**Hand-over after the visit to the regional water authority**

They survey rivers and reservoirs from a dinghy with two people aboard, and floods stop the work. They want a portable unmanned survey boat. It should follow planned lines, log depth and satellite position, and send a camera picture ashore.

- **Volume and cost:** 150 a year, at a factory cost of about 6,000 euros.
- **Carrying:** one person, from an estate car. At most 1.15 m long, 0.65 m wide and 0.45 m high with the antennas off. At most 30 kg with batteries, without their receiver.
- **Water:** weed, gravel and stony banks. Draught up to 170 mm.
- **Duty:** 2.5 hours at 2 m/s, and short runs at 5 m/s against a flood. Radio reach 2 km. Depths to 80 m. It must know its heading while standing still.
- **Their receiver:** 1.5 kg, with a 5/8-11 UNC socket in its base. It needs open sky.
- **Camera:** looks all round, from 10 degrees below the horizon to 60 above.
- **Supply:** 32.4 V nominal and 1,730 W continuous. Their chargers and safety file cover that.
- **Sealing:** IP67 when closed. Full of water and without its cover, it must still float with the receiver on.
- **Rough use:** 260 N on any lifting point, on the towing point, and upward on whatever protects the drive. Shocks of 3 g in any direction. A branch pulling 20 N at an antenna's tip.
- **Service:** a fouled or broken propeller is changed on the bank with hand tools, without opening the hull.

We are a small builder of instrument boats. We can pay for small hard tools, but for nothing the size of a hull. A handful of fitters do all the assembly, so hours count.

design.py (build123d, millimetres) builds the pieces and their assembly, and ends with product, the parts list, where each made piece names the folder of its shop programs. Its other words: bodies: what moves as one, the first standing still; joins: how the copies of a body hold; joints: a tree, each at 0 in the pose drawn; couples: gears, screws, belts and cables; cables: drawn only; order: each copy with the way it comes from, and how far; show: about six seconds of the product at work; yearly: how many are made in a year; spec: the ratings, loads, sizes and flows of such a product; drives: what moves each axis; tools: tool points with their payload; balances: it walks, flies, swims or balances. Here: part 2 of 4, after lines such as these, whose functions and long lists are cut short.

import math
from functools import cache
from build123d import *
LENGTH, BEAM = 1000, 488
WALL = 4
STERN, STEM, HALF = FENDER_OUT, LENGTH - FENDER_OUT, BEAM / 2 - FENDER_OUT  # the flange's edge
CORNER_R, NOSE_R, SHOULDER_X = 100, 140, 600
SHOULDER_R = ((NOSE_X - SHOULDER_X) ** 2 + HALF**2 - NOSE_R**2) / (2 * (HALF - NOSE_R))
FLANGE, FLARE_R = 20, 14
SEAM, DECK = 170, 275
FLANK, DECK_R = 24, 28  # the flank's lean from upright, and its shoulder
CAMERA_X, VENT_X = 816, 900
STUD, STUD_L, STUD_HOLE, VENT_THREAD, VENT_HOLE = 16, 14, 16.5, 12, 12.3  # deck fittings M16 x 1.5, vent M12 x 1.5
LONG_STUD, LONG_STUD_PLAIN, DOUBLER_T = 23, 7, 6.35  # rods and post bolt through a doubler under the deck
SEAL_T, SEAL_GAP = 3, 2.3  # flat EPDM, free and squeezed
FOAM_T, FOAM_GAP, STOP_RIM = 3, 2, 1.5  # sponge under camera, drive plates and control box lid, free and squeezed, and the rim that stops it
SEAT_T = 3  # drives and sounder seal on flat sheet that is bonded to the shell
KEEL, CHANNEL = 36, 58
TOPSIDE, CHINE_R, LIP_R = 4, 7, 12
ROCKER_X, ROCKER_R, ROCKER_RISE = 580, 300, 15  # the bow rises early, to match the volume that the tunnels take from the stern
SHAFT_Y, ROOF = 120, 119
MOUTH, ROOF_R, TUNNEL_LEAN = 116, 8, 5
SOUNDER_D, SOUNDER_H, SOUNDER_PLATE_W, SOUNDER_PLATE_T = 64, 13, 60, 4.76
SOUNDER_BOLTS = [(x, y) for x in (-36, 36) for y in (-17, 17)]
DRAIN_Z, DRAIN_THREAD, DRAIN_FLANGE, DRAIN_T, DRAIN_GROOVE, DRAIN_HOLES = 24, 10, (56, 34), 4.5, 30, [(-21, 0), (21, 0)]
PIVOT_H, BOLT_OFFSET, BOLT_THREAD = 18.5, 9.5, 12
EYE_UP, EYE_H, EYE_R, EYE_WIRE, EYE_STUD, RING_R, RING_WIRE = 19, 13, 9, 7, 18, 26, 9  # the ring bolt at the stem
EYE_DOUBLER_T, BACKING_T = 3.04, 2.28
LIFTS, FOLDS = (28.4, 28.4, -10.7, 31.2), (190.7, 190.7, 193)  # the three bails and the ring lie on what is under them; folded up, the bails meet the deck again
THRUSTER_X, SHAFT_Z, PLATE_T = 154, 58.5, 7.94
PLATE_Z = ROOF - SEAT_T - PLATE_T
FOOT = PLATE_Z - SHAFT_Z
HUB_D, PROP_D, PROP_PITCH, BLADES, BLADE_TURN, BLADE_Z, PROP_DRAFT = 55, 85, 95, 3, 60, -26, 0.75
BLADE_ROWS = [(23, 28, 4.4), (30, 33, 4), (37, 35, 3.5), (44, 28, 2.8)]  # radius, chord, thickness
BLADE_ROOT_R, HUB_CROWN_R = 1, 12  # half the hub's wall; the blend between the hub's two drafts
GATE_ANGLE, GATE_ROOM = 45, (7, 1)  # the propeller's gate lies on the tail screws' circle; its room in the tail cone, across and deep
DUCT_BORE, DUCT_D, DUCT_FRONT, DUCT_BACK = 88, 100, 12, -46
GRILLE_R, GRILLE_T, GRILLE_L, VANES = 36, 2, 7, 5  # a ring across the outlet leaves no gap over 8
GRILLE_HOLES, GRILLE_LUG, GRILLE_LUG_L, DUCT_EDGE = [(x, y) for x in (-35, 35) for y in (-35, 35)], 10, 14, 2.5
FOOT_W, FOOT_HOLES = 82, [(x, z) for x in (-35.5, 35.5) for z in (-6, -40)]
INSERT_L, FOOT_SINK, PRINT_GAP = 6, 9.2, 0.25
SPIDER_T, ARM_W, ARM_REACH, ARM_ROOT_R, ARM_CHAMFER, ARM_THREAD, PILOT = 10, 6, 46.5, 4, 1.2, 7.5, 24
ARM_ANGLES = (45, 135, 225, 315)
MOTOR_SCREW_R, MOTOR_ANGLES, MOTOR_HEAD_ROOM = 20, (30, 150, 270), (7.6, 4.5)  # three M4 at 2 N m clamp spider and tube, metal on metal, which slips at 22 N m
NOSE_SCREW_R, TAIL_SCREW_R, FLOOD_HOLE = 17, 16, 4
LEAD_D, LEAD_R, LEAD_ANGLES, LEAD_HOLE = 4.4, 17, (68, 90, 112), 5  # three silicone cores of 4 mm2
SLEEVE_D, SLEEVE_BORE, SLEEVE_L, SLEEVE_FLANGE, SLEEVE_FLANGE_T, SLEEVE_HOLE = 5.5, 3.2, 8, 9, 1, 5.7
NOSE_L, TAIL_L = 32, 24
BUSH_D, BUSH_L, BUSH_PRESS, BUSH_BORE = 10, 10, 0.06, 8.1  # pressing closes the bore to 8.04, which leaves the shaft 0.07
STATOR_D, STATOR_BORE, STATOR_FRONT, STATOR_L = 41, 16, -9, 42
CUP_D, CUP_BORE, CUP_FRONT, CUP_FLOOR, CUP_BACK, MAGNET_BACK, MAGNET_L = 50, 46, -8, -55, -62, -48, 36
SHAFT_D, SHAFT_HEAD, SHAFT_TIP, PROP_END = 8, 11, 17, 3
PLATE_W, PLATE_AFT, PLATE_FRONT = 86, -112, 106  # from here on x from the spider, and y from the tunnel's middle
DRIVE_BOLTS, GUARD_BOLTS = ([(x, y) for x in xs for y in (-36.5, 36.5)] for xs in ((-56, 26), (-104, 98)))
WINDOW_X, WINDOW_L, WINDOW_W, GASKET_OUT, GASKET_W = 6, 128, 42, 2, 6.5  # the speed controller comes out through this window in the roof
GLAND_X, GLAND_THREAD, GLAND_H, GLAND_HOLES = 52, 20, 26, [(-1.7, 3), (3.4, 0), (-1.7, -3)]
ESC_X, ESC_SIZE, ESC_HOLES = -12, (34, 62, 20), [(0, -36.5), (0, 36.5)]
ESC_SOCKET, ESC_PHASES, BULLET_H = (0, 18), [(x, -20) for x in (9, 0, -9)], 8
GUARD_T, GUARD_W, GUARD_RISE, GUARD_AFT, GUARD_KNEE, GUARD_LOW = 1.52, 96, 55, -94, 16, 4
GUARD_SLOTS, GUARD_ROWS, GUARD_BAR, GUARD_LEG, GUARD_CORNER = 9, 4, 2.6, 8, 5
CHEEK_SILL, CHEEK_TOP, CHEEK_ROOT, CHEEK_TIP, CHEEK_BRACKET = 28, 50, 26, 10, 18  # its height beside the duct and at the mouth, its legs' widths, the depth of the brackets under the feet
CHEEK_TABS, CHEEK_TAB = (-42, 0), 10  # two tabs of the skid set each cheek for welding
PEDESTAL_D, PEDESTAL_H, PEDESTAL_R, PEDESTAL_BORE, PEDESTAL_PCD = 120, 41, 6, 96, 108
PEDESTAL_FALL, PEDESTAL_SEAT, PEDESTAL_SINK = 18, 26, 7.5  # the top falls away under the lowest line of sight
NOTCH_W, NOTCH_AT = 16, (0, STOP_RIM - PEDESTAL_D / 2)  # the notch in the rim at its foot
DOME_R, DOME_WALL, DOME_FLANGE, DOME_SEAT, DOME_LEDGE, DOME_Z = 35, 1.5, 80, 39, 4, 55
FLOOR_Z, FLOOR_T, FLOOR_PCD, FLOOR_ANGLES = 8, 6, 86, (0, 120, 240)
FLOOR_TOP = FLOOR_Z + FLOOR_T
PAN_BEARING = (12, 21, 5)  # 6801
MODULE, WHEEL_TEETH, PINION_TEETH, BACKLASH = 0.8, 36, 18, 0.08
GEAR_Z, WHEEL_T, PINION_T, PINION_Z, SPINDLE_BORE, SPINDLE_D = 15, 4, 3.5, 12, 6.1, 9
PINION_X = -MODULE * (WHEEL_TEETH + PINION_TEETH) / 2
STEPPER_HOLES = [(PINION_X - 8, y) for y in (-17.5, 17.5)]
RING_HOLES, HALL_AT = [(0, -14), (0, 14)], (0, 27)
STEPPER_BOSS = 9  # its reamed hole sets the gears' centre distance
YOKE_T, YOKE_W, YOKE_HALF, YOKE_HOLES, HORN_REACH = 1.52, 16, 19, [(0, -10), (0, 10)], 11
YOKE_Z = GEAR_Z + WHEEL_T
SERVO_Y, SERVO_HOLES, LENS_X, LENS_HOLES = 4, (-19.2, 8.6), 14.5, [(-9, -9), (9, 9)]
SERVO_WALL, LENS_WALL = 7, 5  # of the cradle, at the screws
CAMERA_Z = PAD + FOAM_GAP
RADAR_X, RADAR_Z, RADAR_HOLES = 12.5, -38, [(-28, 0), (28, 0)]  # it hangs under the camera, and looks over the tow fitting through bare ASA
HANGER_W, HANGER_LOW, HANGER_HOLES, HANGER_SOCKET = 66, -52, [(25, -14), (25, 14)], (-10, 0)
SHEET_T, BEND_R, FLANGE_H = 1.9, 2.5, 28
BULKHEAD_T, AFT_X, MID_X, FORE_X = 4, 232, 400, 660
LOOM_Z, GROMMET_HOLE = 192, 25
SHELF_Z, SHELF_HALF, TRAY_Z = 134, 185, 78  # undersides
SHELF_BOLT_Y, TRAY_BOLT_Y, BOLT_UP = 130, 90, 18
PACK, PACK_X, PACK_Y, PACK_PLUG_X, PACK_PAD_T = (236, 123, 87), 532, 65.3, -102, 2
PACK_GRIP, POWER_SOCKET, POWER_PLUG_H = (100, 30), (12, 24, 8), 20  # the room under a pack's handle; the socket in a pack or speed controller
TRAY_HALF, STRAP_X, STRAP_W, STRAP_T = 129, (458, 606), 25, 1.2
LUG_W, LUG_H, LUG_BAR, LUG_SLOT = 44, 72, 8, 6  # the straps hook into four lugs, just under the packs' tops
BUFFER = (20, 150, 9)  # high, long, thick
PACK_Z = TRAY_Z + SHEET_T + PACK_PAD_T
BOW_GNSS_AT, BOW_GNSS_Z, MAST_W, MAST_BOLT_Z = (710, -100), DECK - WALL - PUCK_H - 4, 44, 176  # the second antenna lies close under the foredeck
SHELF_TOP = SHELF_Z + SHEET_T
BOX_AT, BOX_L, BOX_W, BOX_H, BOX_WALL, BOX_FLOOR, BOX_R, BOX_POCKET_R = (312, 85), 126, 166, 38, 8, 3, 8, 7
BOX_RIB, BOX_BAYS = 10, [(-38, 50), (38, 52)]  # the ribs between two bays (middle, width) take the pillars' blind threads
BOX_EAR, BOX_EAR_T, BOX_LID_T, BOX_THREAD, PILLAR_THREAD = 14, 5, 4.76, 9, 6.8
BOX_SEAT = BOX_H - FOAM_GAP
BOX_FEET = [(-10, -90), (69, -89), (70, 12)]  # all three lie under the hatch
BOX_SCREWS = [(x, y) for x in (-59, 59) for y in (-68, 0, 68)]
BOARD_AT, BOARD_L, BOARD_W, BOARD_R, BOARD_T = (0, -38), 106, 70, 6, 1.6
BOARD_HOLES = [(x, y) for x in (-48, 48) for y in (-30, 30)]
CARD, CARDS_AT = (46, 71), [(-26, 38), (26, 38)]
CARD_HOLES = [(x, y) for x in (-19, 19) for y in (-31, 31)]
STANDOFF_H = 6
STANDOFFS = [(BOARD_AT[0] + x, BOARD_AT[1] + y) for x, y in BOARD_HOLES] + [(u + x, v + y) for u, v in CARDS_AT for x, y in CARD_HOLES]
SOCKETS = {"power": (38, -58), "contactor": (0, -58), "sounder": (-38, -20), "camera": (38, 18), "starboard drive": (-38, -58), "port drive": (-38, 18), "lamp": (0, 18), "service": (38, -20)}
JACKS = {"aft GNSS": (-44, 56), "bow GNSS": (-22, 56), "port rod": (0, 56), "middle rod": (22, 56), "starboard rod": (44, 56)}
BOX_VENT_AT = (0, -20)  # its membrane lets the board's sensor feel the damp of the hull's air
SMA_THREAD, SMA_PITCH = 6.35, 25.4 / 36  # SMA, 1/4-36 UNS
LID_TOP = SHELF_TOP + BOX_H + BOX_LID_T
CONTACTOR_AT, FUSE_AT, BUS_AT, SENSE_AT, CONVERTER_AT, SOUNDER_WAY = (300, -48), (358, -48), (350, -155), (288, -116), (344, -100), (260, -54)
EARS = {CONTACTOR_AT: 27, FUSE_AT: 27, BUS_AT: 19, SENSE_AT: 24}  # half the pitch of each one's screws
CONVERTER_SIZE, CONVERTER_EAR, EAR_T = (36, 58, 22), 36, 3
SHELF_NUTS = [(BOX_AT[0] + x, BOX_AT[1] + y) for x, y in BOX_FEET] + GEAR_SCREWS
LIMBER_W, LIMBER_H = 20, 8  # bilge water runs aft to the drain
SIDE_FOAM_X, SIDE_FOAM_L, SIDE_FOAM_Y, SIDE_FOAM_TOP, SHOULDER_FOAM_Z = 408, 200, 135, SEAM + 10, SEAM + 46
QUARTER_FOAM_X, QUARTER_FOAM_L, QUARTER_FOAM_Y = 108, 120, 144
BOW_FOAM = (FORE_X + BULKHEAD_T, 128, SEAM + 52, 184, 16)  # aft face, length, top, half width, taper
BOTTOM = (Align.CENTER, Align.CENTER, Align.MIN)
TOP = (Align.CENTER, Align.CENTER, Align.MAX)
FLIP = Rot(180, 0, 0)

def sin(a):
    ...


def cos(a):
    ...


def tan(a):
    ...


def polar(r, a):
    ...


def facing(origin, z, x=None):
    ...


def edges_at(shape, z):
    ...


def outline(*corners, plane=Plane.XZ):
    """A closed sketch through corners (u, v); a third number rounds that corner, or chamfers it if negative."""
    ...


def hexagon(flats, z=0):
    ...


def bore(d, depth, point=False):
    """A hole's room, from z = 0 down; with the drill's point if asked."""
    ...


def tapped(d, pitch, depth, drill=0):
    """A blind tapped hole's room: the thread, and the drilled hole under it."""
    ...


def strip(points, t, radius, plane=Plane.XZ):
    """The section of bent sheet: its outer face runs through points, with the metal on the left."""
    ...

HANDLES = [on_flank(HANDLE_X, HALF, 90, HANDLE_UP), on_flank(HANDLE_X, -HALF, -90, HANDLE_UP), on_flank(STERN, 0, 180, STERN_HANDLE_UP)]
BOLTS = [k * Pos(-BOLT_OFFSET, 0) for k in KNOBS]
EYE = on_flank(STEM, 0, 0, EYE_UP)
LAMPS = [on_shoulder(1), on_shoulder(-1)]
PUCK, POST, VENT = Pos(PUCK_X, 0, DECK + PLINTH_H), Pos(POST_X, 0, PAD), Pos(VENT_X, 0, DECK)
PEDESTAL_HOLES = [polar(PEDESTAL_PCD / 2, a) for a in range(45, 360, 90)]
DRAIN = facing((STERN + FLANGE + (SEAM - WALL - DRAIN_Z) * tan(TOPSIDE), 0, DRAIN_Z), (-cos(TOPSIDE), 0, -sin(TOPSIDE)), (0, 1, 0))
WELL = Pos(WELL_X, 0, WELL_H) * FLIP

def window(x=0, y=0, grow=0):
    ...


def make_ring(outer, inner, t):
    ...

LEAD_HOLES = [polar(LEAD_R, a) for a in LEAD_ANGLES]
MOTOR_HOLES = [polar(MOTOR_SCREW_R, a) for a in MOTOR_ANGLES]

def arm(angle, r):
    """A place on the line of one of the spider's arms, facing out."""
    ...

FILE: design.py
def make_stator():
    with BuildPart() as stator:
        revolve(outline((STATOR_BORE / 2, 0), (STATOR_D / 2, 0, 1), (STATOR_D / 2, -STATOR_L, 1), (STATOR_BORE / 2, -STATOR_L)), Axis.Z)
        with Locations((0, 0, -STATOR_L / 2)):
            with PolarLocations(STATOR_D / 2, 12):
                Box(1.6, 1.5, MAGNET_L, mode=Mode.SUBTRACT)  # the slots between the twelve teeth
    return stator.part


def make_magnet_ring():
    with BuildPart() as ring:
        add(make_ring(CUP_BORE - 0.1, STATOR_D + 1, MAGNET_L))
        with PolarLocations(STATOR_D / 2 + 0.5, 14):
            Box(1.6, 1, MAGNET_L, align=BOTTOM, mode=Mode.SUBTRACT)  # the gaps between the fourteen poles
    return ring.part


def make_bush():
    r, out = BUSH_BORE / 2, (BUSH_D + BUSH_PRESS) / 2
    with BuildPart() as bush:
        revolve(outline((r, 1, -0.3), (7.5, 1), (7.5, 0), (out, 0), (out, 1 - BUSH_L, -0.4), (r, 1 - BUSH_L)), Axis.Z)
        with PolarLocations(r, 3):
            Box(0.8, 1.5, 2 * BUSH_L, mode=Mode.SUBTRACT)  # the water grooves
    return bush.part


def blade_plane(r):
    """A blade's section at the radius r, x along its chord."""
    slope = math.degrees(math.atan(PROP_PITCH / (2 * math.pi * r)))
    return Plane((r, 0, BLADE_Z), (0, *polar(1, slope)), (1, 0, 0))


@cache
def make_starboard_propeller():
    """Three right-handed blades of even pitch on a sleeve that fits over the rotor cup, drafted both ways from the blades."""
    with BuildPart() as blade:
        for r, chord, thick in BLADE_ROWS:
            with BuildSketch(blade_plane(r)):
                Ellipse(chord / 2, thick / 2, rotation=180)
        loft()
    back, front, seat = CUP_BACK - PROP_END, CUP_FRONT + 1, CUP_D / 2 + 0.05
    aft_rim, fore_rim = ((HUB_D / 2 - abs(z - BLADE_Z) * tan(PROP_DRAFT), z) for z in (back, front))
    with BuildPart() as propeller:
        revolve(outline((0, back), aft_rim, (HUB_D / 2, BLADE_Z, HUB_CROWN_R), fore_rim, (0, front)), Axis.Z)
        with PolarLocations(0, BLADES, BLADE_TURN):
            add(blade.part)
        fillet([e for e in propeller.edges().filter_by(GeomType.BSPLINE) if math.hypot((e @ 0.5).X, (e @ 0.5).Y) < HUB_D / 2 + 0.1], BLADE_ROOT_R)
        Cylinder(PROP_D / 2, 200, mode=Mode.INTERSECT)
        revolve(outline((0, CUP_BACK), (seat, CUP_BACK, 0.8), (seat + (front - CUP_BACK) * tan(PROP_DRAFT), front), (0, front)), Axis.Z, mode=Mode.SUBTRACT)
        Hole(SHAFT_HEAD / 2 + 0.5)
        with Locations((TAIL_SCREW_R, 0), (-TAIL_SCREW_R, 0)):
            Hole(SLEEVE_HOLE / 2)
        with Locations((0, TAIL_SCREW_R), (0, -TAIL_SCREW_R)):
            Hole(FLOOD_HOLE / 2)
    return propeller.part


def make_port_propeller():
    with BuildPart() as propeller:
        mirror(make_starboard_propeller(), Plane.XZ)
    return propeller.part


def fairing(length, screw_r, seat):
    with BuildPart() as cone:
        with BuildSketch(Plane.XZ):
            with BuildLine():
                Bezier((HUB_D / 2, 0), (HUB_D / 2, 0.55 * length), (HUB_D / 5, length), (0, length))
                Polyline((0, length), (0, 0), (HUB_D / 2, 0))
            make_face()
        revolve(axis=Axis.Z)
        with Locations((screw_r, 0, length), (-screw_r, 0, length)):
            CounterBoreHole(SLEEVE_HOLE / 2, SLEEVE_FLANGE / 2 + PRINT_GAP, length - seat)
    return cone.part


def make_nose_cone():
    with BuildPart() as cone:
        add(fairing(NOSE_L, NOSE_SCREW_R, SLEEVE_L))
        revolve(outline((0, 0), (7.5, 0), (7.5, 6), (0, 13.5)), Axis.Z, mode=Mode.SUBTRACT)  # room for the shaft's nut
        add([Pos(x, y) * FLIP * bore(*MOTOR_HEAD_ROOM, point=True) for x, y in MOTOR_HOLES], mode=Mode.SUBTRACT)
        with Locations(LEAD_HOLES):
            Hole(LEAD_HOLE / 2)
    return cone.part


def make_tail_cone():
    with BuildPart() as cone:
        add(fairing(TAIL_L, TAIL_SCREW_R, SLEEVE_L - PROP_END))
        with PolarLocations(TAIL_SCREW_R, 2, -GATE_ANGLE):
            add(FLIP * bore(*GATE_ROOM, point=True), mode=Mode.SUBTRACT)  # clears the stub of the propeller's gate, either way round
        with Locations((0, TAIL_SCREW_R), (0, -TAIL_SCREW_R)):
            Hole(FLOOD_HOLE / 2)
    return cone.part


def make_cone_sleeve():
    """Takes its screw's whole clamp down to the spider or the rotor cup; its flange only keeps the cone on. The aft pair drive the propeller as pins, at 3 MPa."""
    r, top = SLEEVE_BORE / 2, SLEEVE_L + SLEEVE_FLANGE_T
    with BuildPart() as sleeve:
        revolve(outline((r, 0), (SLEEVE_D / 2, 0, -0.3), (SLEEVE_D / 2, SLEEVE_L), (SLEEVE_FLANGE / 2, SLEEVE_L), (SLEEVE_FLANGE / 2, top, -0.2), (r, top)), Axis.Z)
    return sleeve.part


def make_outlet_grille():
    """Screwed to the duct's trailing edge. With it and the guard off, the propeller comes out astern, and the drive stays sealed in the hull."""
    r = DUCT_BORE / 2
    with BuildPart() as grille:
        with BuildSketch():
            Circle(r + DUCT_EDGE)
            Circle(r, mode=Mode.SUBTRACT)
            Circle(GRILLE_R + GRILLE_T / 2)
            with PolarLocations(0, VANES, 90):
                Rectangle(r + 1, GRILLE_T + 0.5, align=(Align.MIN, Align.CENTER))
            Circle(GRILLE_R - GRILLE_T / 2, mode=Mode.SUBTRACT)
            with Locations(GRILLE_HOLES):
                Circle(GRILLE_LUG / 2)
                Circle(3.4 / 2, mode=Mode.SUBTRACT)
        extrude(amount=GRILLE_L)
    return grille.part


def make_duct():
    r, out = DUCT_BORE / 2, DUCT_D / 2
    with BuildPart() as duct:
        with BuildSketch(Plane.XY.offset(DUCT_BACK)):
            with Locations((0, FOOT)):
                RectangleRounded(FOOT_W, 34, 2, align=(Align.CENTER, Align.MAX))
            Circle(r + 2, mode=Mode.SUBTRACT)
        extrude(amount=-1 - DUCT_BACK)
        revolve(outline((r, DUCT_BACK), (r + DUCT_EDGE, DUCT_BACK), (out, -14, 100), (out, DUCT_FRONT, 1.5), (r + 2, DUCT_FRONT, 2), (r, 3, 30)), Axis.Z)
        split(bisect_by=Plane.XZ.offset(-FOOT))
        lug = revolve(outline((0, 0), (GRILLE_LUG / 2, 0), (GRILLE_LUG / 2, GRILLE_LUG_L, 4), (0, GRILLE_LUG_L)), Axis.Z, mode=Mode.PRIVATE)
        add([Pos(x, y, DUCT_BACK) * lug for x, y in GRILLE_HOLES if y < 0])
        for angle in ARM_ANGLES[:2]:
            Box(2 * ARM_REACH + 0.2, ARM_W + 2 * PRINT_GAP, 2 * DUCT_FRONT, align=BOTTOM, rotation=(0, 0, angle), mode=Mode.SUBTRACT)
        for angle in ARM_ANGLES:
            with Locations(arm(angle, out - 0.3)):
                CounterSinkHole(3.4 / 2, 6.72 / 2, 8, 90)
        add([at * bore(d, INSERT_L + 1) for places, d in ((DUCT_INSERTS, 5), (GRILLE_INSERTS, 4)) for at in places], mode=Mode.SUBTRACT)
    return duct.part


DUCT_INSERTS = [facing((x, FOOT, z), (0, 1, 0)) for x, z in FOOT_HOLES]
GRILLE_INSERTS = [Pos(x, y, DUCT_BACK) * FLIP for x, y in GRILLE_HOLES]
FOOT_BOLTS = [(z, x) for x, z in FOOT_HOLES]
ESC = Pos(ESC_X, 0, PLATE_T) * Rot(0, 0, 90)
PLATE_TAPS = [(ESC * Pos(x, y), 3, 0.5, 4.8) for x, y in ESC_HOLES]


def ramp(z):
    """Where the guard's ramp reaches the height z."""
    return GUARD_KNEE + (z - GUARD_LOW) / tan(GUARD_RISE)


def make_weed_guard():
    """A cage that is bolted to the roof at both ends and stands clear of the duct: a slotted ramp that sheds weed, a skid, and an arch round the jet."""
    top = PLATE_Z - GUARD_T
    rise = top - GUARD_LOW
    with BuildPart() as guard:
        extrude(strip([(PLATE_AFT, top), (GUARD_AFT, top), (GUARD_AFT, GUARD_LOW), (GUARD_KNEE, GUARD_LOW), (ramp(top), top), (PLATE_FRONT, top)], GUARD_T, BEND_R), GUARD_W / 2, both=True)
        ends = guard.edges().filter_by(Axis.Z).group_by(Axis.X)
        fillet(ends[0] + ends[-1], GUARD_CORNER)
        with Locations([(x, 0, GUARD_LOW) for x in CHEEK_TABS]):
            Box(CHEEK_TAB, GUARD_W + 2 * GUARD_T, GUARD_T, align=BOTTOM)
        with BuildSketch(Plane((ramp(top - rise / 2), 0, top - rise / 2), (cos(GUARD_RISE), 0, sin(GUARD_RISE)), (-sin(GUARD_RISE), 0, cos(GUARD_RISE)))):
            along, across = (rise / sin(GUARD_RISE) - 14) / GUARD_ROWS, (GUARD_W - GUARD_BAR) / GUARD_SLOTS
            with GridLocations(along, across, GUARD_ROWS, GUARD_SLOTS):
                RectangleRounded(along - GUARD_BAR, across - GUARD_BAR, 2)
        with BuildSketch(Plane.YZ.offset(GUARD_AFT)):
            with Locations((0, top - rise / 2 + GUARD_T / 2)):
                RectangleRounded(GUARD_W - 2 * GUARD_LEG, rise - 18, 20)
        with BuildSketch(Plane.XY.offset(GUARD_LOW)):
            with Locations(((GUARD_AFT + DUCT_BACK) / 2 + 4, 0)):
                RectangleRounded(32, GUARD_W - 2 * GUARD_LEG, 8)  # lets gravel out
        extrude(amount=GUARD_T + 0.5, both=True, mode=Mode.SUBTRACT)
        with Locations(GUARD_BOLTS):
            Hole(4.5 / 2)
    return guard.part


def make_guard_cheek():
    """A web on edge, welded along each side of the guard from foot to foot. It is open at the top, to pass the duct."""
    aft, fore, bend, heel, toe = PLATE_AFT + GUARD_CORNER, PLATE_FRONT - GUARD_CORNER, GUARD_T + BEND_R, PLATE_Z - CHEEK_BRACKET, PLATE_Z - 4
    with BuildPart() as cheek:
        with BuildSketch():
            add(outline((aft, PLATE_Z), (aft, toe, 3), (GUARD_AFT, heel, 10), (GUARD_AFT, GUARD_LOW, bend), (GUARD_KNEE, GUARD_LOW, bend), (ramp(heel), heel, 10), (fore, toe, 3), (fore, PLATE_Z),
                        (ramp(PLATE_Z) - CHEEK_TIP, PLATE_Z, 3), (GUARD_KNEE, CHEEK_TOP, 3), (GUARD_KNEE, CHEEK_SILL, 10), (GUARD_AFT + CHEEK_ROOT, CHEEK_SILL, 15), (GUARD_AFT + CHEEK_TIP, PLATE_Z, 3),
                        plane=Plane.XY))
            with Locations([(x, GUARD_LOW) for x in CHEEK_TABS]):
                Rectangle(CHEEK_TAB + 0.25, 2 * GUARD_T, mode=Mode.SUBTRACT)
        extrude(amount=GUARD_T)
    return cheek.part


def gasket_plan(play=0):
    """The ring round the roof's window."""
    with BuildSketch() as sketch:
        add(window(grow=GASKET_OUT + GASKET_W - play))
        add(window(grow=GASKET_OUT + play), mode=Mode.SUBTRACT)
    return sketch.face()


def plate_plan():
    with BuildSketch() as sketch:
        with Locations(((PLATE_AFT + PLATE_FRONT) / 2, 0)):
            RectangleRounded(PLATE_FRONT - PLATE_AFT, PLATE_W, 8)
        with Locations((PLATE_AFT + 23, 0)):
            RectangleRounded(34, PLATE_W - 28, 6, mode=Mode.SUBTRACT)
        with Locations(DRIVE_BOLTS + GUARD_BOLTS):
            Circle(4.5 / 2, mode=Mode.SUBTRACT)
    return sketch.face()


def make_drive_seat():
    """Flat sheet that doubles the tunnel's roof from outside. The plate stops on it, so the groove alone squeezes the sponge, by a third, however thin the roof is drawn."""
    with BuildPart() as seat:
        with BuildSketch():
            add(plate_plan())
            add(window(), mode=Mode.SUBTRACT)
        extrude(amount=SEAT_T)
    return seat.part


def make_drive_plate():
    """Shuts the roof's window from outside. It carries the thruster below and the speed controller above, whose heat it gives to the water."""
    with BuildPart() as plate:
        extrude(plate_plan(), PLATE_T, dir=(0, 0, 1))
        extrude(Pos(0, 0, PLATE_T) * gasket_plan(), FOAM_GAP, both=True, mode=Mode.SUBTRACT)
        with Locations((GLAND_X, 0)):
            Hole(GLAND_THREAD / 2)
        with Locations([(x, y, PLATE_T) for x, y in FOOT_BOLTS]):
            CounterSinkHole(4.5 / 2, FOOT_SINK / 2, counter_sink_angle=90)
        add([at * tapped(*thread) for at, *thread in PLATE_TAPS], mode=Mode.SUBTRACT)
    return plate.part


def make_drive_gasket():
    with BuildPart() as gasket:
        extrude(gasket_plan(0.2), FOAM_T, dir=(0, 0, 1))
    return gasket.part


def make_gland():
    r = GLAND_THREAD / 2
    with BuildPart() as gland:
        revolve(outline((0, -8), (r, -8, -0.7), (r, 7), (11.5, 7), (11.5, GLAND_H, 4), (0, GLAND_H)), Axis.Z)
        extrude(hexagon(24), 5.5)
        extrude(hexagon(24, 7), 10)
        with Locations(GLAND_HOLES):
            Hole(LEAD_HOLE / 2)
    return gland.part


def make_unit(size, holes, hole, ear_t=2, ribs=0):
    """A potted unit on a base with two screw ears along y."""
    length, width, height = size
    with BuildPart() as unit:
        with BuildSketch():
            RectangleRounded(length, width, 3)
        extrude(amount=height)
        chamfer(edges_at(unit, height), 1)
        with BuildSketch():
            SlotCenterToCenter(2 * holes[-1][1], 2.6 * hole, rotation=90)
        extrude(amount=ear_t)
        with Locations(holes):
            Hole(hole / 2)
        for k in range(ribs):
            with Locations([(s * length / 2, 0, height * (k + 1) / (ribs + 1)) for s in (1, -1)]):
                Box(3, width, 2, mode=Mode.SUBTRACT)
    return unit.part


def make_speed_controller():
    with BuildPart() as controller:
        add(make_unit(ESC_SIZE, ESC_HOLES, 3.4, ribs=3))
        with Locations((*ESC_SOCKET, ESC_SIZE[2])):
            Box(*POWER_SOCKET, rotation=(0, 0, 90), align=TOP, mode=Mode.SUBTRACT)
        with Locations([(x, y, ESC_SIZE[2]) for x, y in ESC_PHASES]):
            Hole(2, BULLET_H)
    return controller.part


# ======== Camera


def make_pedestal():
    r, lip, rebate, room = PEDESTAL_D / 2, DOME_R - DOME_WALL + 1, DOME_FLANGE / 2 + 0.3, FLOOR_PCD / 2 - 5
    with BuildPart() as pedestal:
        revolve(outline((PEDESTAL_BORE / 2, 0, -0.3), (r - STOP_RIM, 0), (r - STOP_RIM, -FOAM_GAP), (r, -FOAM_GAP, -0.3), (r, PEDESTAL_H - (r - rebate - 1) * tan(PEDESTAL_FALL), PEDESTAL_R),
                        (rebate + 1, PEDESTAL_H), (rebate, PEDESTAL_H), (rebate, DOME_SEAT), (lip, DOME_SEAT), (lip, DOME_SEAT - DOME_LEDGE),
                        (room, DOME_SEAT - DOME_LEDGE), (room, FLOOR_TOP), (PEDESTAL_BORE / 2, FLOOR_TOP)), Axis.Z)
        with Locations([(x, y, PEDESTAL_H) for x, y in PEDESTAL_HOLES]):
            CounterBoreHole(4.5 / 2, PEDESTAL_SINK / 2, PEDESTAL_H - PEDESTAL_SEAT)
        add([at * tapped(*thread) for at, *thread in PEDESTAL_TAPS], mode=Mode.SUBTRACT)
        with Locations(NOTCH_AT):
            Cylinder(NOTCH_W / 2, FOAM_GAP, align=TOP, mode=Mode.SUBTRACT)
    return pedestal.part


FLOOR_HOLES = [polar(FLOOR_PCD / 2, a) for a in FLOOR_ANGLES]
PEDESTAL_TAPS = [(Pos(x, y, FLOOR_TOP) * FLIP, 3, 0.5, 8) for x, y in FLOOR_HOLES]


def dome_body(wall, flange):
    """The dome as a solid on a disc of that diameter: wall 0 gives its outside, DOME_WALL its inside."""
    r, foot = DOME_R - wall, DOME_SEAT + DOME_WALL - wall
    u, v = polar(r, 4)
    knee = (u + (DOME_Z + v - foot) * tan(4), foot)
    with BuildPart() as body:
        with BuildSketch(Plane.XZ) as section:
            with BuildLine():
                RadiusArc((0, DOME_Z + r), (u, DOME_Z + v), r)
                Polyline((u, DOME_Z + v), knee, (flange / 2, foot), (flange / 2, foot - 10), (0, foot - 10), (0, DOME_Z + r))
            make_face()
            fillet(section.vertices().sort_by_distance(knee)[0], 0.5 + wall)
        revolve(axis=Axis.Z)
    return body.part


def make_dome():
    with BuildPart() as dome:
        add(dome_body(0, DOME_FLANGE))
        add(dome_body(DOME_WALL, 2 * DOME_FLANGE), mode=Mode.SUBTRACT)
    return dome.part


def make_camera_gasket():
    with BuildPart() as gasket:
        with BuildSketch():
            Circle(PEDESTAL_D / 2 - STOP_RIM - 0.2)
            Circle(PEDESTAL_BORE / 2, mode=Mode.SUBTRACT)
            with PolarLocations(PEDESTAL_PCD / 2 + 3, len(PEDESTAL_HOLES), 45):
                SlotCenterToCenter(6, 4.5, mode=Mode.SUBTRACT)  # the screws pass on the wet side
        extrude(amount=FOAM_T)
    return gasket.part


FLOOR_TAPS = [*((at, 3) for at in STEPPER_HOLES + RING_HOLES + HANGER_HOLES), (HALL_AT, 5)]


def make_camera_floor():
    r, seat, low = PEDESTAL_BORE / 2 - 0.1, PAN_BEARING[1] / 2 - 0.005, FLOOR_TOP - PAN_BEARING[2]
    with BuildPart() as floor:
        revolve(outline((seat - 1.2, FLOOR_Z), (r, FLOOR_Z, -0.5), (r, FLOOR_TOP, -0.5), (seat, FLOOR_TOP, -0.3), (seat, low), (seat - 1.2, low)), Axis.Z)
        with Locations(FLOOR_HOLES):
            Hole(3.4 / 2)
        with Locations((PINION_X, 0)):
            Hole(STEPPER_BOSS / 2)
        for at, d in FLOOR_TAPS:
            with Locations(at):
                Hole(d / 2)
    return floor.part


def gear(teeth, z):
    """An involute spur gear's outline, with a gap on the x axis."""
    pitch = MODULE * teeth / 2
    base, root, tip = pitch * cos(20), pitch - 1.25 * MODULE, pitch + MODULE
    roll = lambda r: math.degrees(math.tan(math.acos(min(base / r, 1))) - math.acos(min(base / r, 1)))
    gap = lambda r: 90 / teeth + math.degrees(BACKLASH / 2 / pitch) + roll(r) - roll(pitch)
    low = max(base, root + 0.2)
    with BuildSketch(Plane.XY.offset(z)) as sketch:
        with BuildLine():
            for k in range(teeth):
                a = 360 * k / teeth
                Polyline(polar(low, a - gap(low)), polar(root, a - gap(low)), polar(root, a + gap(low)), polar(low, a + gap(low)))
                for s in (1, -1):
                    ThreePointArc(*[polar(r, a + s * gap(r)) for r in (low, pitch, tip)])
                RadiusArc(polar(tip, a + gap(tip)), polar(tip, a + 360 / teeth - gap(tip)), -tip)
        make_face()
    return sketch.sketch


def pan_wheel_blank():
    tip, seat, low = MODULE * (WHEEL_TEETH / 2 + 1), PAN_BEARING[0] / 2 + 0.005, FLOOR_TOP - PAN_BEARING[2]
    return outline((SPINDLE_BORE / 2, low, -0.3), (seat, low, -0.4), (seat, FLOOR_TOP), (7.2, FLOOR_TOP), (7.2, GEAR_Z), (tip, GEAR_Z), (tip, YOKE_Z),
                   (SPINDLE_D / 2, YOKE_Z), (SPINDLE_D / 2, YOKE_Z + 2, -0.3), (SPINDLE_BORE / 2, YOKE_Z + 2, -0.3))


def make_pan_wheel():
    with BuildPart() as wheel:
        revolve(pan_wheel_blank(), Axis.Z)
        extrude(gear(WHEEL_TEETH, 0), DOME_Z, dir=(0, 0, 1), mode=Mode.INTERSECT)
        with Locations(YOKE_HOLES):
            Hole(2.5 / 2)
    return wheel.part


def pinion_blank():
    tip = MODULE * (PINION_TEETH / 2 + 1)
    hub = STEPPER_BOSS / 2 - 0.3
    return outline((0, PINION_Z), (hub, PINION_Z, -0.3), (hub, GEAR_Z), (tip, GEAR_Z), (tip, GEAR_Z + PINION_T), (0, GEAR_Z + PINION_T))


PINION_SLOT = (4.9, 2.9)  # tight over the stepper shaft's two flats


def make_pan_pinion():
    with BuildPart() as pinion:
        revolve(pinion_blank(), Axis.Z)
        extrude(gear(PINION_TEETH, 0), YOKE_Z, dir=(0, 0, 1), mode=Mode.INTERSECT)
        Box(*PINION_SLOT, 2 * YOKE_Z, mode=Mode.SUBTRACT)
    return pinion.part


def make_yoke():
    half, up = YOKE_HALF + YOKE_T, DOME_Z - YOKE_Z
    with BuildPart() as yoke:
        extrude(strip([(-half, up + 6), (-half, 0), (half, 0), (half, up + 6)], YOKE_T, 1.6, Plane.YZ), YOKE_W / 2, both=True)
        fillet(yoke.edges().filter_by(Axis.Y).group_by(Axis.Z)[-1], 6)
        Cylinder(MODULE * (WHEEL_TEETH / 2 + 2), YOKE_T, align=BOTTOM)  # reaches over the pinion's teeth, and keeps it on its shaft
        Hole(SPINDLE_D / 2 + 0.15)
        with Locations(YOKE_HOLES):
            Hole(2.9 / 2)
        add([facing((0, half, z), (0, 1, 0)) * bore(2.4, 3) for z in (up, up - HORN_REACH)], mode=Mode.SUBTRACT)
        add(facing((0, -half, up), (0, -1, 0)) * bore(3.3, 3), mode=Mode.SUBTRACT)
    return yoke.part


def make_cradle():
    """Carries the tilt servo's case and the camera; the origin is on the tilt axis."""
    cheek = 0.5 - YOKE_HALF
    with BuildPart() as cradle:
        extrude(outline((-23.5, SERVO_Y), (11.5, SERVO_Y), (11.5, 12), (LENS_X, 12), (LENS_X, cheek, 3), (-5, cheek), (-5, cheek + 6), (11.5, cheek + 6), (11.5, SERVO_Y - SERVO_WALL), (-23.5, SERVO_Y - SERVO_WALL),
                        plane=Plane.XY), 12, both=True)
        chamfer(cradle.edges().filter_by(Axis.Y).group_by(Axis.X)[0], 6)
        with Locations([(LENS_X - LENS_WALL / 2, y - 0.5, z) for y, z in LENS_HOLES]):
            Box(LENS_WALL, 7, 5)
        with Locations((-5.3, SERVO_Y)):
            Box(23.3, 2 * SERVO_WALL, 12.7, mode=Mode.SUBTRACT)
        add([facing((x, SERVO_Y, 0), (0, 1, 0)) * bore(1.8, SERVO_WALL) for x in SERVO_HOLES], mode=Mode.SUBTRACT)
        add([facing((LENS_X, y, z), (1, 0, 0)) * bore(1.8, LENS_WALL) for y, z in LENS_HOLES], mode=Mode.SUBTRACT)
        add(facing((0, cheek, 0), (0, -1, 0)) * bore(3.1, 5), mode=Mode.SUBTRACT)
    return cradle.part


def make_servo_case():
    with BuildPart() as case:
        with Locations((-5.3, 0, -15.9)):
            Box(22.8, 12.2, 22.7, align=BOTTOM)
        with Locations((-5.3, 0)):
            Box(32.3, 12.2, 2.5, align=BOTTOM)
        Cylinder(5.8, 10.8, align=BOTTOM)
        with Locations((-6.6, 0)):
            Cylinder(2.8, 10.8, align=BOTTOM)
        with Locations([(x, 0) for x in SERVO_HOLES]):
            Hole(1.15)
        with Locations((0, 0, 10.8)):
            Hole(2.45, 2)
    return case.part


def make_servo_horn():
    with BuildPart() as horn:
        revolve(outline((0, 8.9), (2.4, 8.9), (2.4, 11.3), (3.6, 11.3), (3.6, 15), (1, 15), (1, 9.8), (0, 9.8)), Axis.Z)
        extrude(outline((-2.8, 2), (2.8, 2), (2.2, HORN_REACH + 3, 2), (-2.2, HORN_REACH + 3, 2), plane=Plane.XY.offset(13)), 2, dir=(0, 0, 1))
        with Locations((0, HORN_REACH)):
            Hole(1.7 / 2)
    return horn.part

def make_camera_module():
    with BuildPart() as module:
        Box(22, 22, 1.6, align=BOTTOM)
        revolve(outline((0, 0), (7.5, 0), (7.5, 8), (6, 8), (6, 12), (7, 12), (7, 16.5, -0.5), (4.5, 16.5), (4, 15.5), (0, 16.2)), Axis.Z)
        with Locations(LENS_HOLES):
            Hole(1.2)
    return module.part


def make_stepper():
    with BuildPart() as stepper:
        with Locations((0, -8)):
            Cylinder(14, 19, align=TOP)
        with BuildSketch():
            with Locations((0, -8)):
                SlotOverall(42, 7)
        extrude(amount=-0.8)
        with Locations((0, -20, -1)):
            Box(14.6, 10, 16, align=TOP)
        Cylinder(STEPPER_BOSS / 2 - 0.02, 1.5, align=BOTTOM)
        with Locations((-17.5, -8), (17.5, -8)):
            Hole(2.1)
        with Locations((0, 0, 1.5)):
            Hole(2.55, 7)
    return stepper.part


def make_stepper_shaft():
    with BuildPart() as shaft:
        revolve(outline((0, -5.4), (2.5, -5.4), (2.5, 10, -0.3), (0, 10)), Axis.Z)
        with Locations((0, 4, 4), (0, -4, 4)):
            Box(6, 5, 7, align=BOTTOM, mode=Mode.SUBTRACT)
    return shaft.part


def make_slip_ring():
    with BuildPart() as ring:
        Cylinder(6.2, 19, align=TOP)
        extrude(outline((-11, 0, 9), (0, -21, 3), (11, 0, 9), (0, 21, 3), plane=Plane.XY), 2, dir=(0, 0, -1))
        with Locations(RING_HOLES):
            Hole(3.3 / 2)
        Hole(3.05, 6)
    return ring.part


def make_slip_ring_rotor():
    with BuildPart() as rotor:
        revolve(outline((0, -5.9), (3, -5.9), (3, 8, -0.3), (0, 8)), Axis.Z)
    return rotor.part


def make_hall_switch():
    with BuildPart() as switch:
        revolve(outline((0, -6), (2.5, -6, -0.3), (2.5, 19, -0.3), (0, 19)), Axis.Z)
    return switch.part


def make_radar_hanger():
    """Hangs under the camera's floor, and comes out with it: the radar on its web, the socket for both in its lower flange."""
    with BuildPart() as hanger:
        extrude(strip([(HANGER_SOCKET[0] - 14, HANGER_LOW), (RADAR_X, HANGER_LOW), (RADAR_X, FLOOR_Z - SHEET_T), (HANGER_HOLES[0][0] + 7, FLOOR_Z - SHEET_T)], SHEET_T, BEND_R), HANGER_W / 2, both=True)
        ends = hanger.edges().filter_by(Axis.Z).group_by(Axis.X)
        fillet(ends[0] + ends[-1], 10)
        add(flange_holes(RADAR_X, [y for y, _ in RADAR_HOLES], RADAR_Z, 4.5), mode=Mode.SUBTRACT)
        for places, d in ((HANGER_HOLES, 3.4), ([HANGER_SOCKET], STUD_HOLE)):
            with Locations(places):
                Hole(d / 2)
    return hanger.part


# ======== Frames and electrics


def hull_side(z):
    """The hull's inside half width amidships."""
    return HALF - FLANGE - WALL / cos(TOPSIDE) - (SEAM - WALL - z) * tan(TOPSIDE)


def deck_side(z):
    return HALF - FLANGE - WALL / cos(FLANK) - (z - SEAM - WALL) * tan(FLANK)


def bow_floor(x, level=CHANNEL):
    """The height of the hull's inside where keel or channel rises straight to the bow."""
    return level + WALL + (x - ROCKER_X - (KEEL + ROCKER_R - level - WALL) * tan(ROCKER_RISE / 2)) * tan(ROCKER_RISE)


def bulkhead(x, floor, crown, top, holes):
    """A frame from the keel over both tunnels to the sides."""
    narrowing = SHOULDER_R - math.sqrt(SHOULDER_R**2 - (1.1 * max(x + BULKHEAD_T - SHOULDER_X, 0)) ** 2)
    side, slope = lambda z: hull_side(z) - narrowing, lambda z: deck_side(z) - narrowing - 6
    keel = lambda z: SHAFT_Y - MOUTH / 2 - WALL / cos(TUNNEL_LEAN) + (z - KEEL) * tan(TUNNEL_LEAN)
    half = [(LIMBER_W / 2, floor + LIMBER_H, 4), (LIMBER_W / 2, floor), (keel(floor) - 10, floor), (keel(floor) - 1.5, floor + 8), (keel(crown) - 2, crown),
            (side(crown + 5) - 5, crown), (side(crown + 5), crown + 5), (side(SEAM - 12), SEAM - 12), (slope(max(top, SEAM + 10)), top, 6)]
    with BuildPart() as frame:
        extrude(outline(*half, *[(-y, *rest) for y, *rest in half[::-1]], plane=Plane.YZ), BULKHEAD_T, dir=(1, 0, 0))
        add([facing((BULKHEAD_T, y, z), (1, 0, 0)) * bore(d, BULKHEAD_T) for places, d in holes for y, z in places], mode=Mode.SUBTRACT)
    return frame.part


SHELF_BOLTS, TRAY_BOLTS, WAYS = ([(y, z), (-y, z)] for y, z in ((SHELF_BOLT_Y, SHELF_Z + BOLT_UP), (TRAY_BOLT_Y, TRAY_Z + BOLT_UP), (SHAFT_Y, LOOM_Z)))
MAST_BOLTS = [(BOW_GNSS_AT[1] + y, MAST_BOLT_Z) for y in (12, -12)]


def make_aft_bulkhead():
    return bulkhead(AFT_X, WALL, ROOF + WALL, LOOM_Z + 20, [(SHELF_BOLTS, 5.5), (WAYS, GROMMET_HOLE)])


def make_mid_bulkhead():
    return bulkhead(MID_X, WALL, CHANNEL + WALL + 7, SHELF_Z + FLANGE_H + 2, [(SHELF_BOLTS + TRAY_BOLTS, 5.5)])


def make_fore_bulkhead():
    face = FORE_X + BULKHEAD_T
    return bulkhead(FORE_X, bow_floor(face, KEEL), bow_floor(face), MAST_BOLT_Z + 14, [(TRAY_BOLTS + MAST_BOLTS, 5.5)])


def channel(x0, x1, high=FLANGE_H, plane=Plane.XZ):
    return strip([(x0, high), (x0, 0), (x1, 0), (x1, high)], SHEET_T, BEND_R, plane)


def flange_holes(x, ys, z=BOLT_UP, d=5.5):
    return [facing((x + SHEET_T + 1, y, z), (1, 0, 0)) * bore(d, 2 * SHEET_T + 2) for y in ys]


def make_shelf():
    x0 = AFT_X + BULKHEAD_T
    with BuildPart() as shelf:
        extrude(channel(x0, MID_X), SHELF_HALF, both=True)
        fillet(shelf.edges().filter_by(Axis.X).group_by(Axis.Z)[-1], 5)
        add([h for x in (x0, MID_X) for h in flange_holes(x, (SHELF_BOLT_Y, -SHELF_BOLT_Y))], mode=Mode.SUBTRACT)
        with Locations(SHELF_NUTS):
            Hole(5.4 / 2)
        with Locations(SOUNDER_WAY):
            Hole(GROMMET_HOLE / 2)
        extrude(Pos(*BOX_AT) * box_plan(12), SHEET_T, mode=Mode.SUBTRACT)
    return shelf.part


def make_battery_tray():
    x0, bend, half = MID_X + BULKHEAD_T, SHEET_T + BEND_R, TRAY_HALF + SHEET_T
    aft, fore, w = x0 + bend + 5, FORE_X - bend - 5, LUG_W / 2
    lugs = [corner for x in STRAP_X for corner in ((x - w, FLANGE_H, 5), (x - w, LUG_H, 5), (x + w, LUG_H, 5), (x + w, FLANGE_H, 5))]
    with BuildPart() as tray:
        extrude(channel(-half, half, LUG_H, Plane.YZ), FORE_X, dir=(1, 0, 0))
        with BuildSketch(Plane.XZ):
            add(outline((aft, 0), (aft, FLANGE_H, 5), *lugs, (fore, FLANGE_H, 5), (fore, 0), plane=Plane.XY))
            with Locations([(x, LUG_H - LUG_BAR - LUG_SLOT / 2) for x in STRAP_X]):
                RectangleRounded(STRAP_W + 4, LUG_SLOT, 1.5, mode=Mode.SUBTRACT)
        extrude(amount=BEAM, both=True, mode=Mode.INTERSECT)
        extrude(channel(x0, FORE_X), half - bend - 5, both=True)
        fillet([e for e in edges_at(tray, FLANGE_H) if e.length < 3 and abs(e.center().Y) < TRAY_HALF], 5)
        add([h for x in (x0, FORE_X) for h in flange_holes(x, (TRAY_BOLT_Y, -TRAY_BOLT_Y))], mode=Mode.SUBTRACT)
    return tray.part


def make_antenna_bracket():
    """Holds the bow's satellite antenna up under the deck; z = 0 is its top."""
    with BuildPart() as bracket:
        extrude(strip([(BOW_GNSS_AT[0] + MAST_W / 2, 0), (FORE_X - SHEET_T, 0), (FORE_X - SHEET_T, MAST_BOLT_Z - BOW_GNSS_Z - 14)], SHEET_T, BEND_R), MAST_W / 2, both=True)
        fillet(bracket.edges().filter_by(Axis.Z).group_by(Axis.X)[-1] + bracket.edges().filter_by(Axis.X).group_by(Axis.Z)[0], 8)
        add(flange_holes(FORE_X, [y - BOW_GNSS_AT[1] for y, _ in MAST_BOLTS], MAST_BOLT_Z - BOW_GNSS_Z), mode=Mode.SUBTRACT)
        with Locations((BOW_GNSS_AT[0], 0)):
            Hole(STUD_HOLE / 2)
    return bracket.part


def make_battery_pad():
    with BuildPart() as pad:
        with BuildSketch():
            RectangleRounded(PACK[0] - 2, 2 * TRAY_HALF - 8, 8)
        extrude(amount=PACK_PAD_T)
    return pad.part


def make_pack_buffer():
    with BuildPart() as buffer:
        with BuildSketch():
            RectangleRounded(*BUFFER[:2], 3)
        extrude(amount=BUFFER[2])
    return buffer.part


def make_battery_pack():
    height, (grip, room) = PACK[2], PACK_GRIP
    with BuildPart() as pack:
        Box(*PACK, align=BOTTOM)
        fillet(pack.edges(), 5)
        with Locations((PACK_PLUG_X, 0, height)):
            Box(*POWER_SOCKET, align=TOP, mode=Mode.SUBTRACT)
        extrude(strip([(-grip / 2, height), (-grip / 2, height + room), (grip / 2, height + room), (grip / 2, height)], 4, 12), 10, both=True)  # the carrying handle
    return pack.part


def make_power_plug():
    length, width, depth = POWER_SOCKET
    with BuildPart() as plug:
        Box(length + 0.06, width, depth, align=TOP)
        Box(length + 3, width + 3, POWER_PLUG_H, align=BOTTOM)
        fillet(plug.edges().filter_by(Axis.Z).group_by(SortBy.LENGTH)[-1], 3)
    return plug.part


def make_strap():
    """Webbing over both packs, with a flat hook in a lug at each end."""
    half, top, bar = TRAY_HALF + SHEET_T + 0.3, PACK_Z + PACK[2] - TRAY_Z, LUG_H - LUG_BAR
    side = [(TRAY_HALF - 0.3, bar + 6), (TRAY_HALF - 0.3, bar), (half, bar), (half, top, 8)]
    back = [(half + STRAP_T, top + STRAP_T, 8 + STRAP_T), (half + STRAP_T, bar - STRAP_T, 1), (TRAY_HALF - 0.3 - STRAP_T, bar - STRAP_T, 1), (TRAY_HALF - 0.3 - STRAP_T, bar + 6)]
    hook = back + side
    with BuildPart() as strap:
        extrude(outline(*hook, *[(-y, *rest) for y, *rest in hook[::-1]], plane=Plane.YZ), STRAP_W / 2, both=True)
        with Locations((0, -40, top)):
            Box(STRAP_W + 7, 42, 9, align=BOTTOM)  # the cam buckle
    return strap.part


def side_foam_section():
    """Its inner shoulder is cut away for the fingers that hook the straps."""
    return [(SIDE_FOAM_Y, TRAY_Z - 8), (hull_side(TRAY_Z - 8), TRAY_Z - 8), (hull_side(SEAM - 8), SEAM - 8), (hull_side(TRAY_Z), SIDE_FOAM_TOP), (SIDE_FOAM_Y + 32, SIDE_FOAM_TOP), (SIDE_FOAM_Y, TRAY_Z + LUG_H - 30)]


def shoulder_foam_section():
    top, inner = DECK - WALL, TRAY_HALF + 3
    return [(inner, SHOULDER_FOAM_Z), (deck_side(SHOULDER_FOAM_Z), SHOULDER_FOAM_Z), (deck_side(top - 15), top - 15), (deck_side(top) - 16, top), (inner, top)]


def quarter_foam_section():
    top = DECK - 3 * WALL
    return [(QUARTER_FOAM_Y, SHELF_Z), (hull_side(SHELF_Z), SHELF_Z), (hull_side(SEAM - 4), SEAM - 4), (deck_side(top) - 6, top), (QUARTER_FOAM_Y, top)]


def make_foam_strip(section, length):
    with BuildPart() as foam:
        extrude(outline(*section, plane=Plane.YZ), length / 2, both=True)
    return foam.part


def wedge_section(x, length, top):
    """Along the boat, from the top of the aft face: the underside lies on the rising bow."""
    return [(0, 0), (0, bow_floor(x) - top), (length, bow_floor(x + length) - top), (length, 0)]


NUT_POCKETS, NUT_POCKET = [facing((0, y, z - BOW_FOAM[2]), (-1, 0, 0)) for y, z in TRAY_BOLTS + MAST_BOLTS], (14, 12)


def make_foam_wedge(x, length, top, half, taper, pockets=()):
    tip = half - length * tan(taper)
    with BuildPart() as foam:
        extrude(outline(*wedge_section(x, length, top)), half, both=True)
        extrude(outline((0, -half), (length, -tip), (length, tip), (0, half), plane=Plane.XY), top, both=True, mode=Mode.INTERSECT)
        for at in pockets:
            add(at * bore(*NUT_POCKET, point=True), mode=Mode.SUBTRACT)
    return foam.part


def make_foam_block(size):
    with BuildPart() as foam:
        Box(*size, align=TOP)
    return foam.part


def box_plan(inset=0, radius=BOX_R, ear=0):
    """The box's outline; its foot has an ear ahead and inboard."""
    with BuildSketch() as sketch:
        with Locations((ear / 2, -ear / 2)):
            RectangleRounded(BOX_L - 2 * inset + ear, BOX_W - 2 * inset + ear, radius)
    return sketch.face()


def bay_plan(y, width, inset=0, radius=BOX_POCKET_R):
    with BuildSketch() as sketch:
        with Locations((0, y)):
            RectangleRounded(BOX_L - 2 * (BOX_WALL + inset), width - 2 * inset, radius)
    return sketch.face()


def make_control_box():
    with BuildPart() as box:
        extrude(box_plan(), BOX_H)
        extrude(box_plan(ear=BOX_EAR), BOX_EAR_T)
        extrude(Pos(0, 0, BOX_RIB) * box_plan(BOX_WALL, BOX_POCKET_R), BOX_H, mode=Mode.SUBTRACT)
        extrude([Pos(0, 0, BOX_FLOOR) * bay_plan(*bay) for bay in BOX_BAYS], BOX_RIB, mode=Mode.SUBTRACT)
        extrude(Pos(0, 0, BOX_SEAT) * box_plan(STOP_RIM, BOX_POCKET_R), FOAM_GAP, mode=Mode.SUBTRACT)
        with Locations(BOX_FEET):
            Hole(4.5 / 2)
        add([Pos(x, y, BOX_RIB) * tapped(3, 0.5, PILLAR_THREAD) for x, y in STANDOFFS], mode=Mode.SUBTRACT)
        add([Pos(x, y, BOX_SEAT) * tapped(3, 0.5, BOX_THREAD) for x, y in BOX_SCREWS], mode=Mode.SUBTRACT)
    return box.part


def make_box_gasket():
    with BuildPart() as gasket:
        with BuildSketch():
            add(box_plan(STOP_RIM + 0.2, BOX_POCKET_R))
            add(box_plan(BOX_WALL, BOX_POCKET_R), mode=Mode.SUBTRACT)
            with Locations([(x + math.copysign(2, x), y) for x, y in BOX_SCREWS]):
                SlotCenterToCenter(4, 3.4, mode=Mode.SUBTRACT)  # the screws pass on the wet side
        extrude(amount=FOAM_T)
    return gasket.part


def make_box_lid():
    with BuildPart() as lid:
        extrude(box_plan(), BOX_LID_T)
        for places, d in ((BOX_SCREWS, 3.4), (SOCKETS.values(), STUD), (JACKS.values(), SMA_THREAD), ([BOX_VENT_AT], VENT_THREAD)):
            with Locations(*places):
                Hole(d / 2)
    return lid.part


def make_controller_board():
    with BuildPart() as board:
        with BuildSketch():
            RectangleRounded(BOARD_L, BOARD_W, BOARD_R)
            with Locations(BOARD_HOLES):
                Circle(3.2 / 2, mode=Mode.SUBTRACT)
        extrude(amount=BOARD_T)
    return board.part


def make_card():
    with BuildPart() as card:
        Box(*CARD, BOARD_T, align=BOTTOM)
        with Locations((0, 2)):
            Box(CARD[0] - 6, 48, 5.6, align=BOTTOM)  # the screening can
        with Locations((0, -30)):
            Box(20, 5, 7, align=BOTTOM)  # the header
        with Locations(CARD_HOLES):
            Hole(3.2 / 2)
    return card.part


def make_socket():
    """M12 x 1 panel socket, IEC 61076-2, on an M16 x 1.5 neck; its coded insert is left out"""
    with BuildPart() as socket:
        revolve(outline((0, -8), (STUD / 2, -8, -0.7), (STUD / 2, 0), (7.5, 0), (7.5, 13, -0.5), (6, 13), (6, 5), (0, 5)), Axis.Z)
        extrude(hexagon(17), 4)
    return socket.part


def make_plug():
    with BuildPart() as plug:
        revolve(outline((0, 5), (6, 5, -0.5), (6, 13.5), (7.5, 13.5), (7.5, 22, -0.5), (6.5, 22), (6.5, 32), (4.8, 42), (0, 42)), Axis.Z)
    return plug.part


def make_socket_cap():
    with BuildPart() as cap:
        revolve(outline((0, 5), (6, 5, -0.5), (6, 13.5), (7.5, 13.5), (7.5, 22, -0.5), (0, 22)), Axis.Z)
    return cap.part


def make_sma_jack():
    with BuildPart() as jack:
        revolve(outline((0, -7), (SMA_THREAD / 2, -7, -0.4), (SMA_THREAD / 2, 9, -0.4), (0, 9)), Axis.Z)
        extrude(hexagon(8), 2)
    return jack.part


def make_sma_plug():
    with BuildPart() as plug:
        extrude(hexagon(8, 3), 8)
        Cylinder(2.6, 21, align=BOTTOM)
        Cylinder(SMA_THREAD / 2, 9, align=BOTTOM, mode=Mode.SUBTRACT)
    return plug.part


def make_switchgear(at, size, posts):
    """A unit for the shelf, with covered M6 terminal posts on top."""
    with BuildPart() as unit:
        add(make_unit(size, [(0, -EARS[at]), (0, EARS[at])], 4.5, EAR_T))
        with Locations([(x, y, size[2] - 1) for x, y in posts]):
            Cylinder(7, POST_RISE + 1, align=BOTTOM)
    return unit.part


POST_RISE = 12
CONTACTOR = (CONTACTOR_AT, (40, 42, 50), [(-10, 0), (10, 0)])
FUSE_BLOCK = (FUSE_AT, (64, 42, 22), [(20, 0), (-18, -10), (-18, 10)])
BUS_BAR = (BUS_AT, (64, 26, 16), [(-22, 0), (0, 0), (22, 0)])
SENSE_FUSE = (SENSE_AT, (18, 36, 16), [(0, 9), (0, -9)])


def make_converter():
    return make_unit(CONVERTER_SIZE, [(0, -CONVERTER_EAR), (0, CONVERTER_EAR)], 4.5, EAR_T, ribs=3)


def make_radar():
    with BuildPart() as radar:
        with BuildSketch():
            RectangleRounded(72, 58, 6)
        extrude(amount=18)
        fillet(edges_at(radar, 18), 3)
        with Locations(RADAR_HOLES):
            Cylinder(2, 9, align=BOTTOM, mode=Mode.SUBTRACT)
    return radar.part


# ======== Standard parts

HEADS = {"ISO7380": {2.5: (4.7, 1.3, 1.5), 3: (5.7, 1.65, 2), 4: (7.6, 2.2, 2.5), 5: (9.5, 2.75, 3), 6: (10.5, 3.3, 4)}, "ISO4762": {3: (5.5, 3, 2.5), 4: (7, 4, 3)},
         "ISO7045": {2: (4, 1.6, 1.2)}, "TAPPING": {2.2: (4.2, 1.83, 1.2)}}  # head across, head high, key


@cache
def make_screw(standard, d, length):
    head, high, key = HEADS[standard][d]
    rim = [(head / 2, high, -0.1 * high)] if standard == "ISO4762" else [(head / 2, 0.25 * high), (0.43 * head, 0.55 * high), (0.24 * head, high)]
    tip = [(0.2, -length), (d / 2, 0.8 * d - length)] if standard == "TAPPING" else [(d / 2, -length, -0.12 * d)]
    with BuildPart() as screw:
        revolve(outline((0, -length), *tip, (d / 2, 0), (head / 2, 0), *rim, (0, high)), Axis.Z)
        extrude(hexagon(key, 0.4 * high), high, mode=Mode.SUBTRACT)
    return screw.part


@cache
def make_countersunk(d, length):
    with BuildPart() as screw:
        revolve(outline((0, -length), (d / 2, -length, -0.1 * d), (d / 2, -0.62 * d), (1.12 * d, 0), (0, 0)), Axis.Z)
        extrude(hexagon(HEADS["ISO7380"][d][2]), -0.4 * d, mode=Mode.SUBTRACT)
    return screw.part


def make_set_screw():
    with BuildPart() as screw:
        revolve(outline((0, -4), (1.5, -4, -0.36), (1.5, 0), (0, 0)), Axis.Z)
        extrude(hexagon(1.5), -1.5, mode=Mode.SUBTRACT)
    return screw.part


def make_nut(d, flats, high, collar=0):
    with BuildPart() as nut:
        extrude(hexagon(flats), high)
        Cylinder(0.47 * flats, high + collar, align=BOTTOM)
        Hole(d / 2)
    return nut.part


def make_clinch_nut():
    with BuildPart() as nut:
        revolve(outline((2, -0.9), (2.7, -0.9), (2.7, 0), (3.95, 0), (3.95, 2), (2, 2)), Axis.Z)
    return nut.part


def make_insert(d):
    with BuildPart() as insert:
        Cylinder((d + 1) / 2, INSERT_L, align=TOP)
        Hole(d / 2)
    return insert.part


def make_standoff():
    with BuildPart() as standoff:
        extrude(hexagon(5.5), STANDOFF_H)
        Cylinder(1.5, 6, align=TOP)
        with Locations((0, 0, STANDOFF_H)):
            Hole(1.5, 4.5)
    return standoff.part


def make_pin(d, length):
    with BuildPart() as pin:
        revolve(outline((0, 0), (d / 2, 0, -0.2), (d / 2, length, -0.2), (0, length)), Axis.Z)
    return pin.part


def make_grommet(hole, t):
    r = hole / 2
    with BuildPart() as grommet:
        revolve(outline((r - 3, -2, 0.8), (r, -2), (r + 1.2, -0.6), (r + 1.2, 0), (r, 0), (r, t), (r + 3, t), (r + 3, t + 2, 1), (r - 3, t + 2, 0.8)), Axis.Z)
    return grommet.part


# ======== Places

SIDES = (1, -1)  # port, starboard
THRUSTERS = [facing((THRUSTER_X, s * SHAFT_Y, SHAFT_Z), (1, 0, 0), (0, 1, 0)) for s in SIDES]
TUNNELS = [Pos(THRUSTER_X, s * SHAFT_Y) for s in SIDES]
PLATES = [t * Pos(0, 0, PLATE_Z) for t in TUNNELS]
CAMERA = Pos(CAMERA_X, 0, CAMERA_Z)
HEAD = CAMERA * Pos(0, 0, DOME_Z)
SERVO = HEAD * facing((0, SERVO_Y, 0), (0, 1, 0), (1, 0, 0))
LENS = HEAD * facing((LENS_X, 0, 0), (1, 0, 0), (0, 1, 0))
STEPPER = CAMERA * Pos(PINION_X, 0, FLOOR_Z) * Rot(0, 0, -90)
PINION = CAMERA * Pos(PINION_X, 0) * Rot(0, 0, 180 / PINION_TEETH)
BOX = Pos(*BOX_AT, SHELF_TOP)
BOX_LID = Pos(*BOX_AT, LID_TOP)
VENTS = [VENT, BOX_LID * Pos(*BOX_VENT_AT)]
BOARDS_Z = BOX_RIB + STANDOFF_H
RADAR = CAMERA * facing((RADAR_X, 0, RADAR_Z), (1, 0, 0), (0, 1, 0))
HEAD_SOCKET = CAMERA * Pos(*HANGER_SOCKET, HANGER_LOW) * FLIP
BOW_GNSS = Pos(*BOW_GNSS_AT, BOW_GNSS_Z)
CONVERTER = Pos(*CONVERTER_AT, SHELF_TOP) * Rot(0, 0, 90)
PACKS = [Pos(PACK_X, s * PACK_Y, PACK_Z) for s in SIDES]
BUFFERS = [facing((x, y, PACK_Z + BUFFER[0] / 2), way, (0, 0, 1)) for x, y, way in
           ((MID_X + BULKHEAD_T + SHEET_T, 0, (1, 0, 0)), (FORE_X - SHEET_T, 0, (-1, 0, 0)), (PACK_X, -BUFFER[2] / 2, (0, 1, 0)))]
SEALED, SQUEEZED = Pos(0, 0, SEAL_GAP), Pos(0, 0, (SEAL_GAP - SEAL_T) / 2)
SPONGY = Pos(0, 0, (FOAM_GAP - FOAM_T) / 2)
INSIDE, DOUBLER = Pos(0, 0, -WALL) * FLIP, Pos(0, 0, -WALL - DOUBLER_T)
PIVOTS = [*(h * Pos(0, 0, PIVOT_H) for h in HANDLES), EYE * Pos(0, 0, EYE_H)]
*BAILS, TOW_RING = [p * Rot(-lift, 0, 0) for p, lift in zip(PIVOTS, LIFTS)]
BOLT_HEADS = [b * INSIDE * Pos(0, 0, BACKING_T) for b in BOLTS]
EYE_DOUBLER = EYE * INSIDE * Pos(0, 0, 0.35)  # bedded in sealant across the hollow of the bow
SOUNDER_PLATE = WELL * Pos(0, 0, SEAT_T)
SOUNDER = SOUNDER_PLATE * Pos(0, 0, SOUNDER_PLATE_T)
STEM_SOCKET = SOUNDER * SEALED * Pos(0, 0, 13 - STUD_L) * FLIP
SOUNDER_WASHERS = [SOUNDER * Pos(x, y) for x, y in SOUNDER_BOLTS]
DRAIN_WASHERS = [DRAIN * SEALED * Pos(x, y, DRAIN_T) for x, y in DRAIN_HOLES]
PANEL_NUTS = [PUCK * INSIDE, *(at * INSIDE * Pos(0, 0, 0.12) for at in LAMPS), SOUNDER_PLATE * FLIP, BOW_GNSS * Pos(0, 0, -SHEET_T) * FLIP]
FRAME_BOLTS = [facing((x - SHEET_T if way < 0 else x + BULKHEAD_T + SHEET_T, y, z), (way, 0, 0)) for x, way, places in
               ((AFT_X, 1, SHELF_BOLTS), (MID_X, -1, SHELF_BOLTS), (MID_X, 1, TRAY_BOLTS), (FORE_X, -1, TRAY_BOLTS), (FORE_X, -1, MAST_BOLTS)) for y, z in places]
FRAME_WASHERS = [b * Pos(0, 0, -SHEET_T - BULKHEAD_T) * FLIP for b in FRAME_BOLTS]
GROMMETS = [facing((AFT_X, y, z), (1, 0, 0)) for y, z in WAYS]
ARM_SCREWS = [t * arm(a, DUCT_D / 2 - 0.3) for t in THRUSTERS for a in ARM_ANGLES]
NOSE_SLEEVES = [t * Pos(s * NOSE_SCREW_R, 0, SPIDER_T) for t in THRUSTERS for s in SIDES]
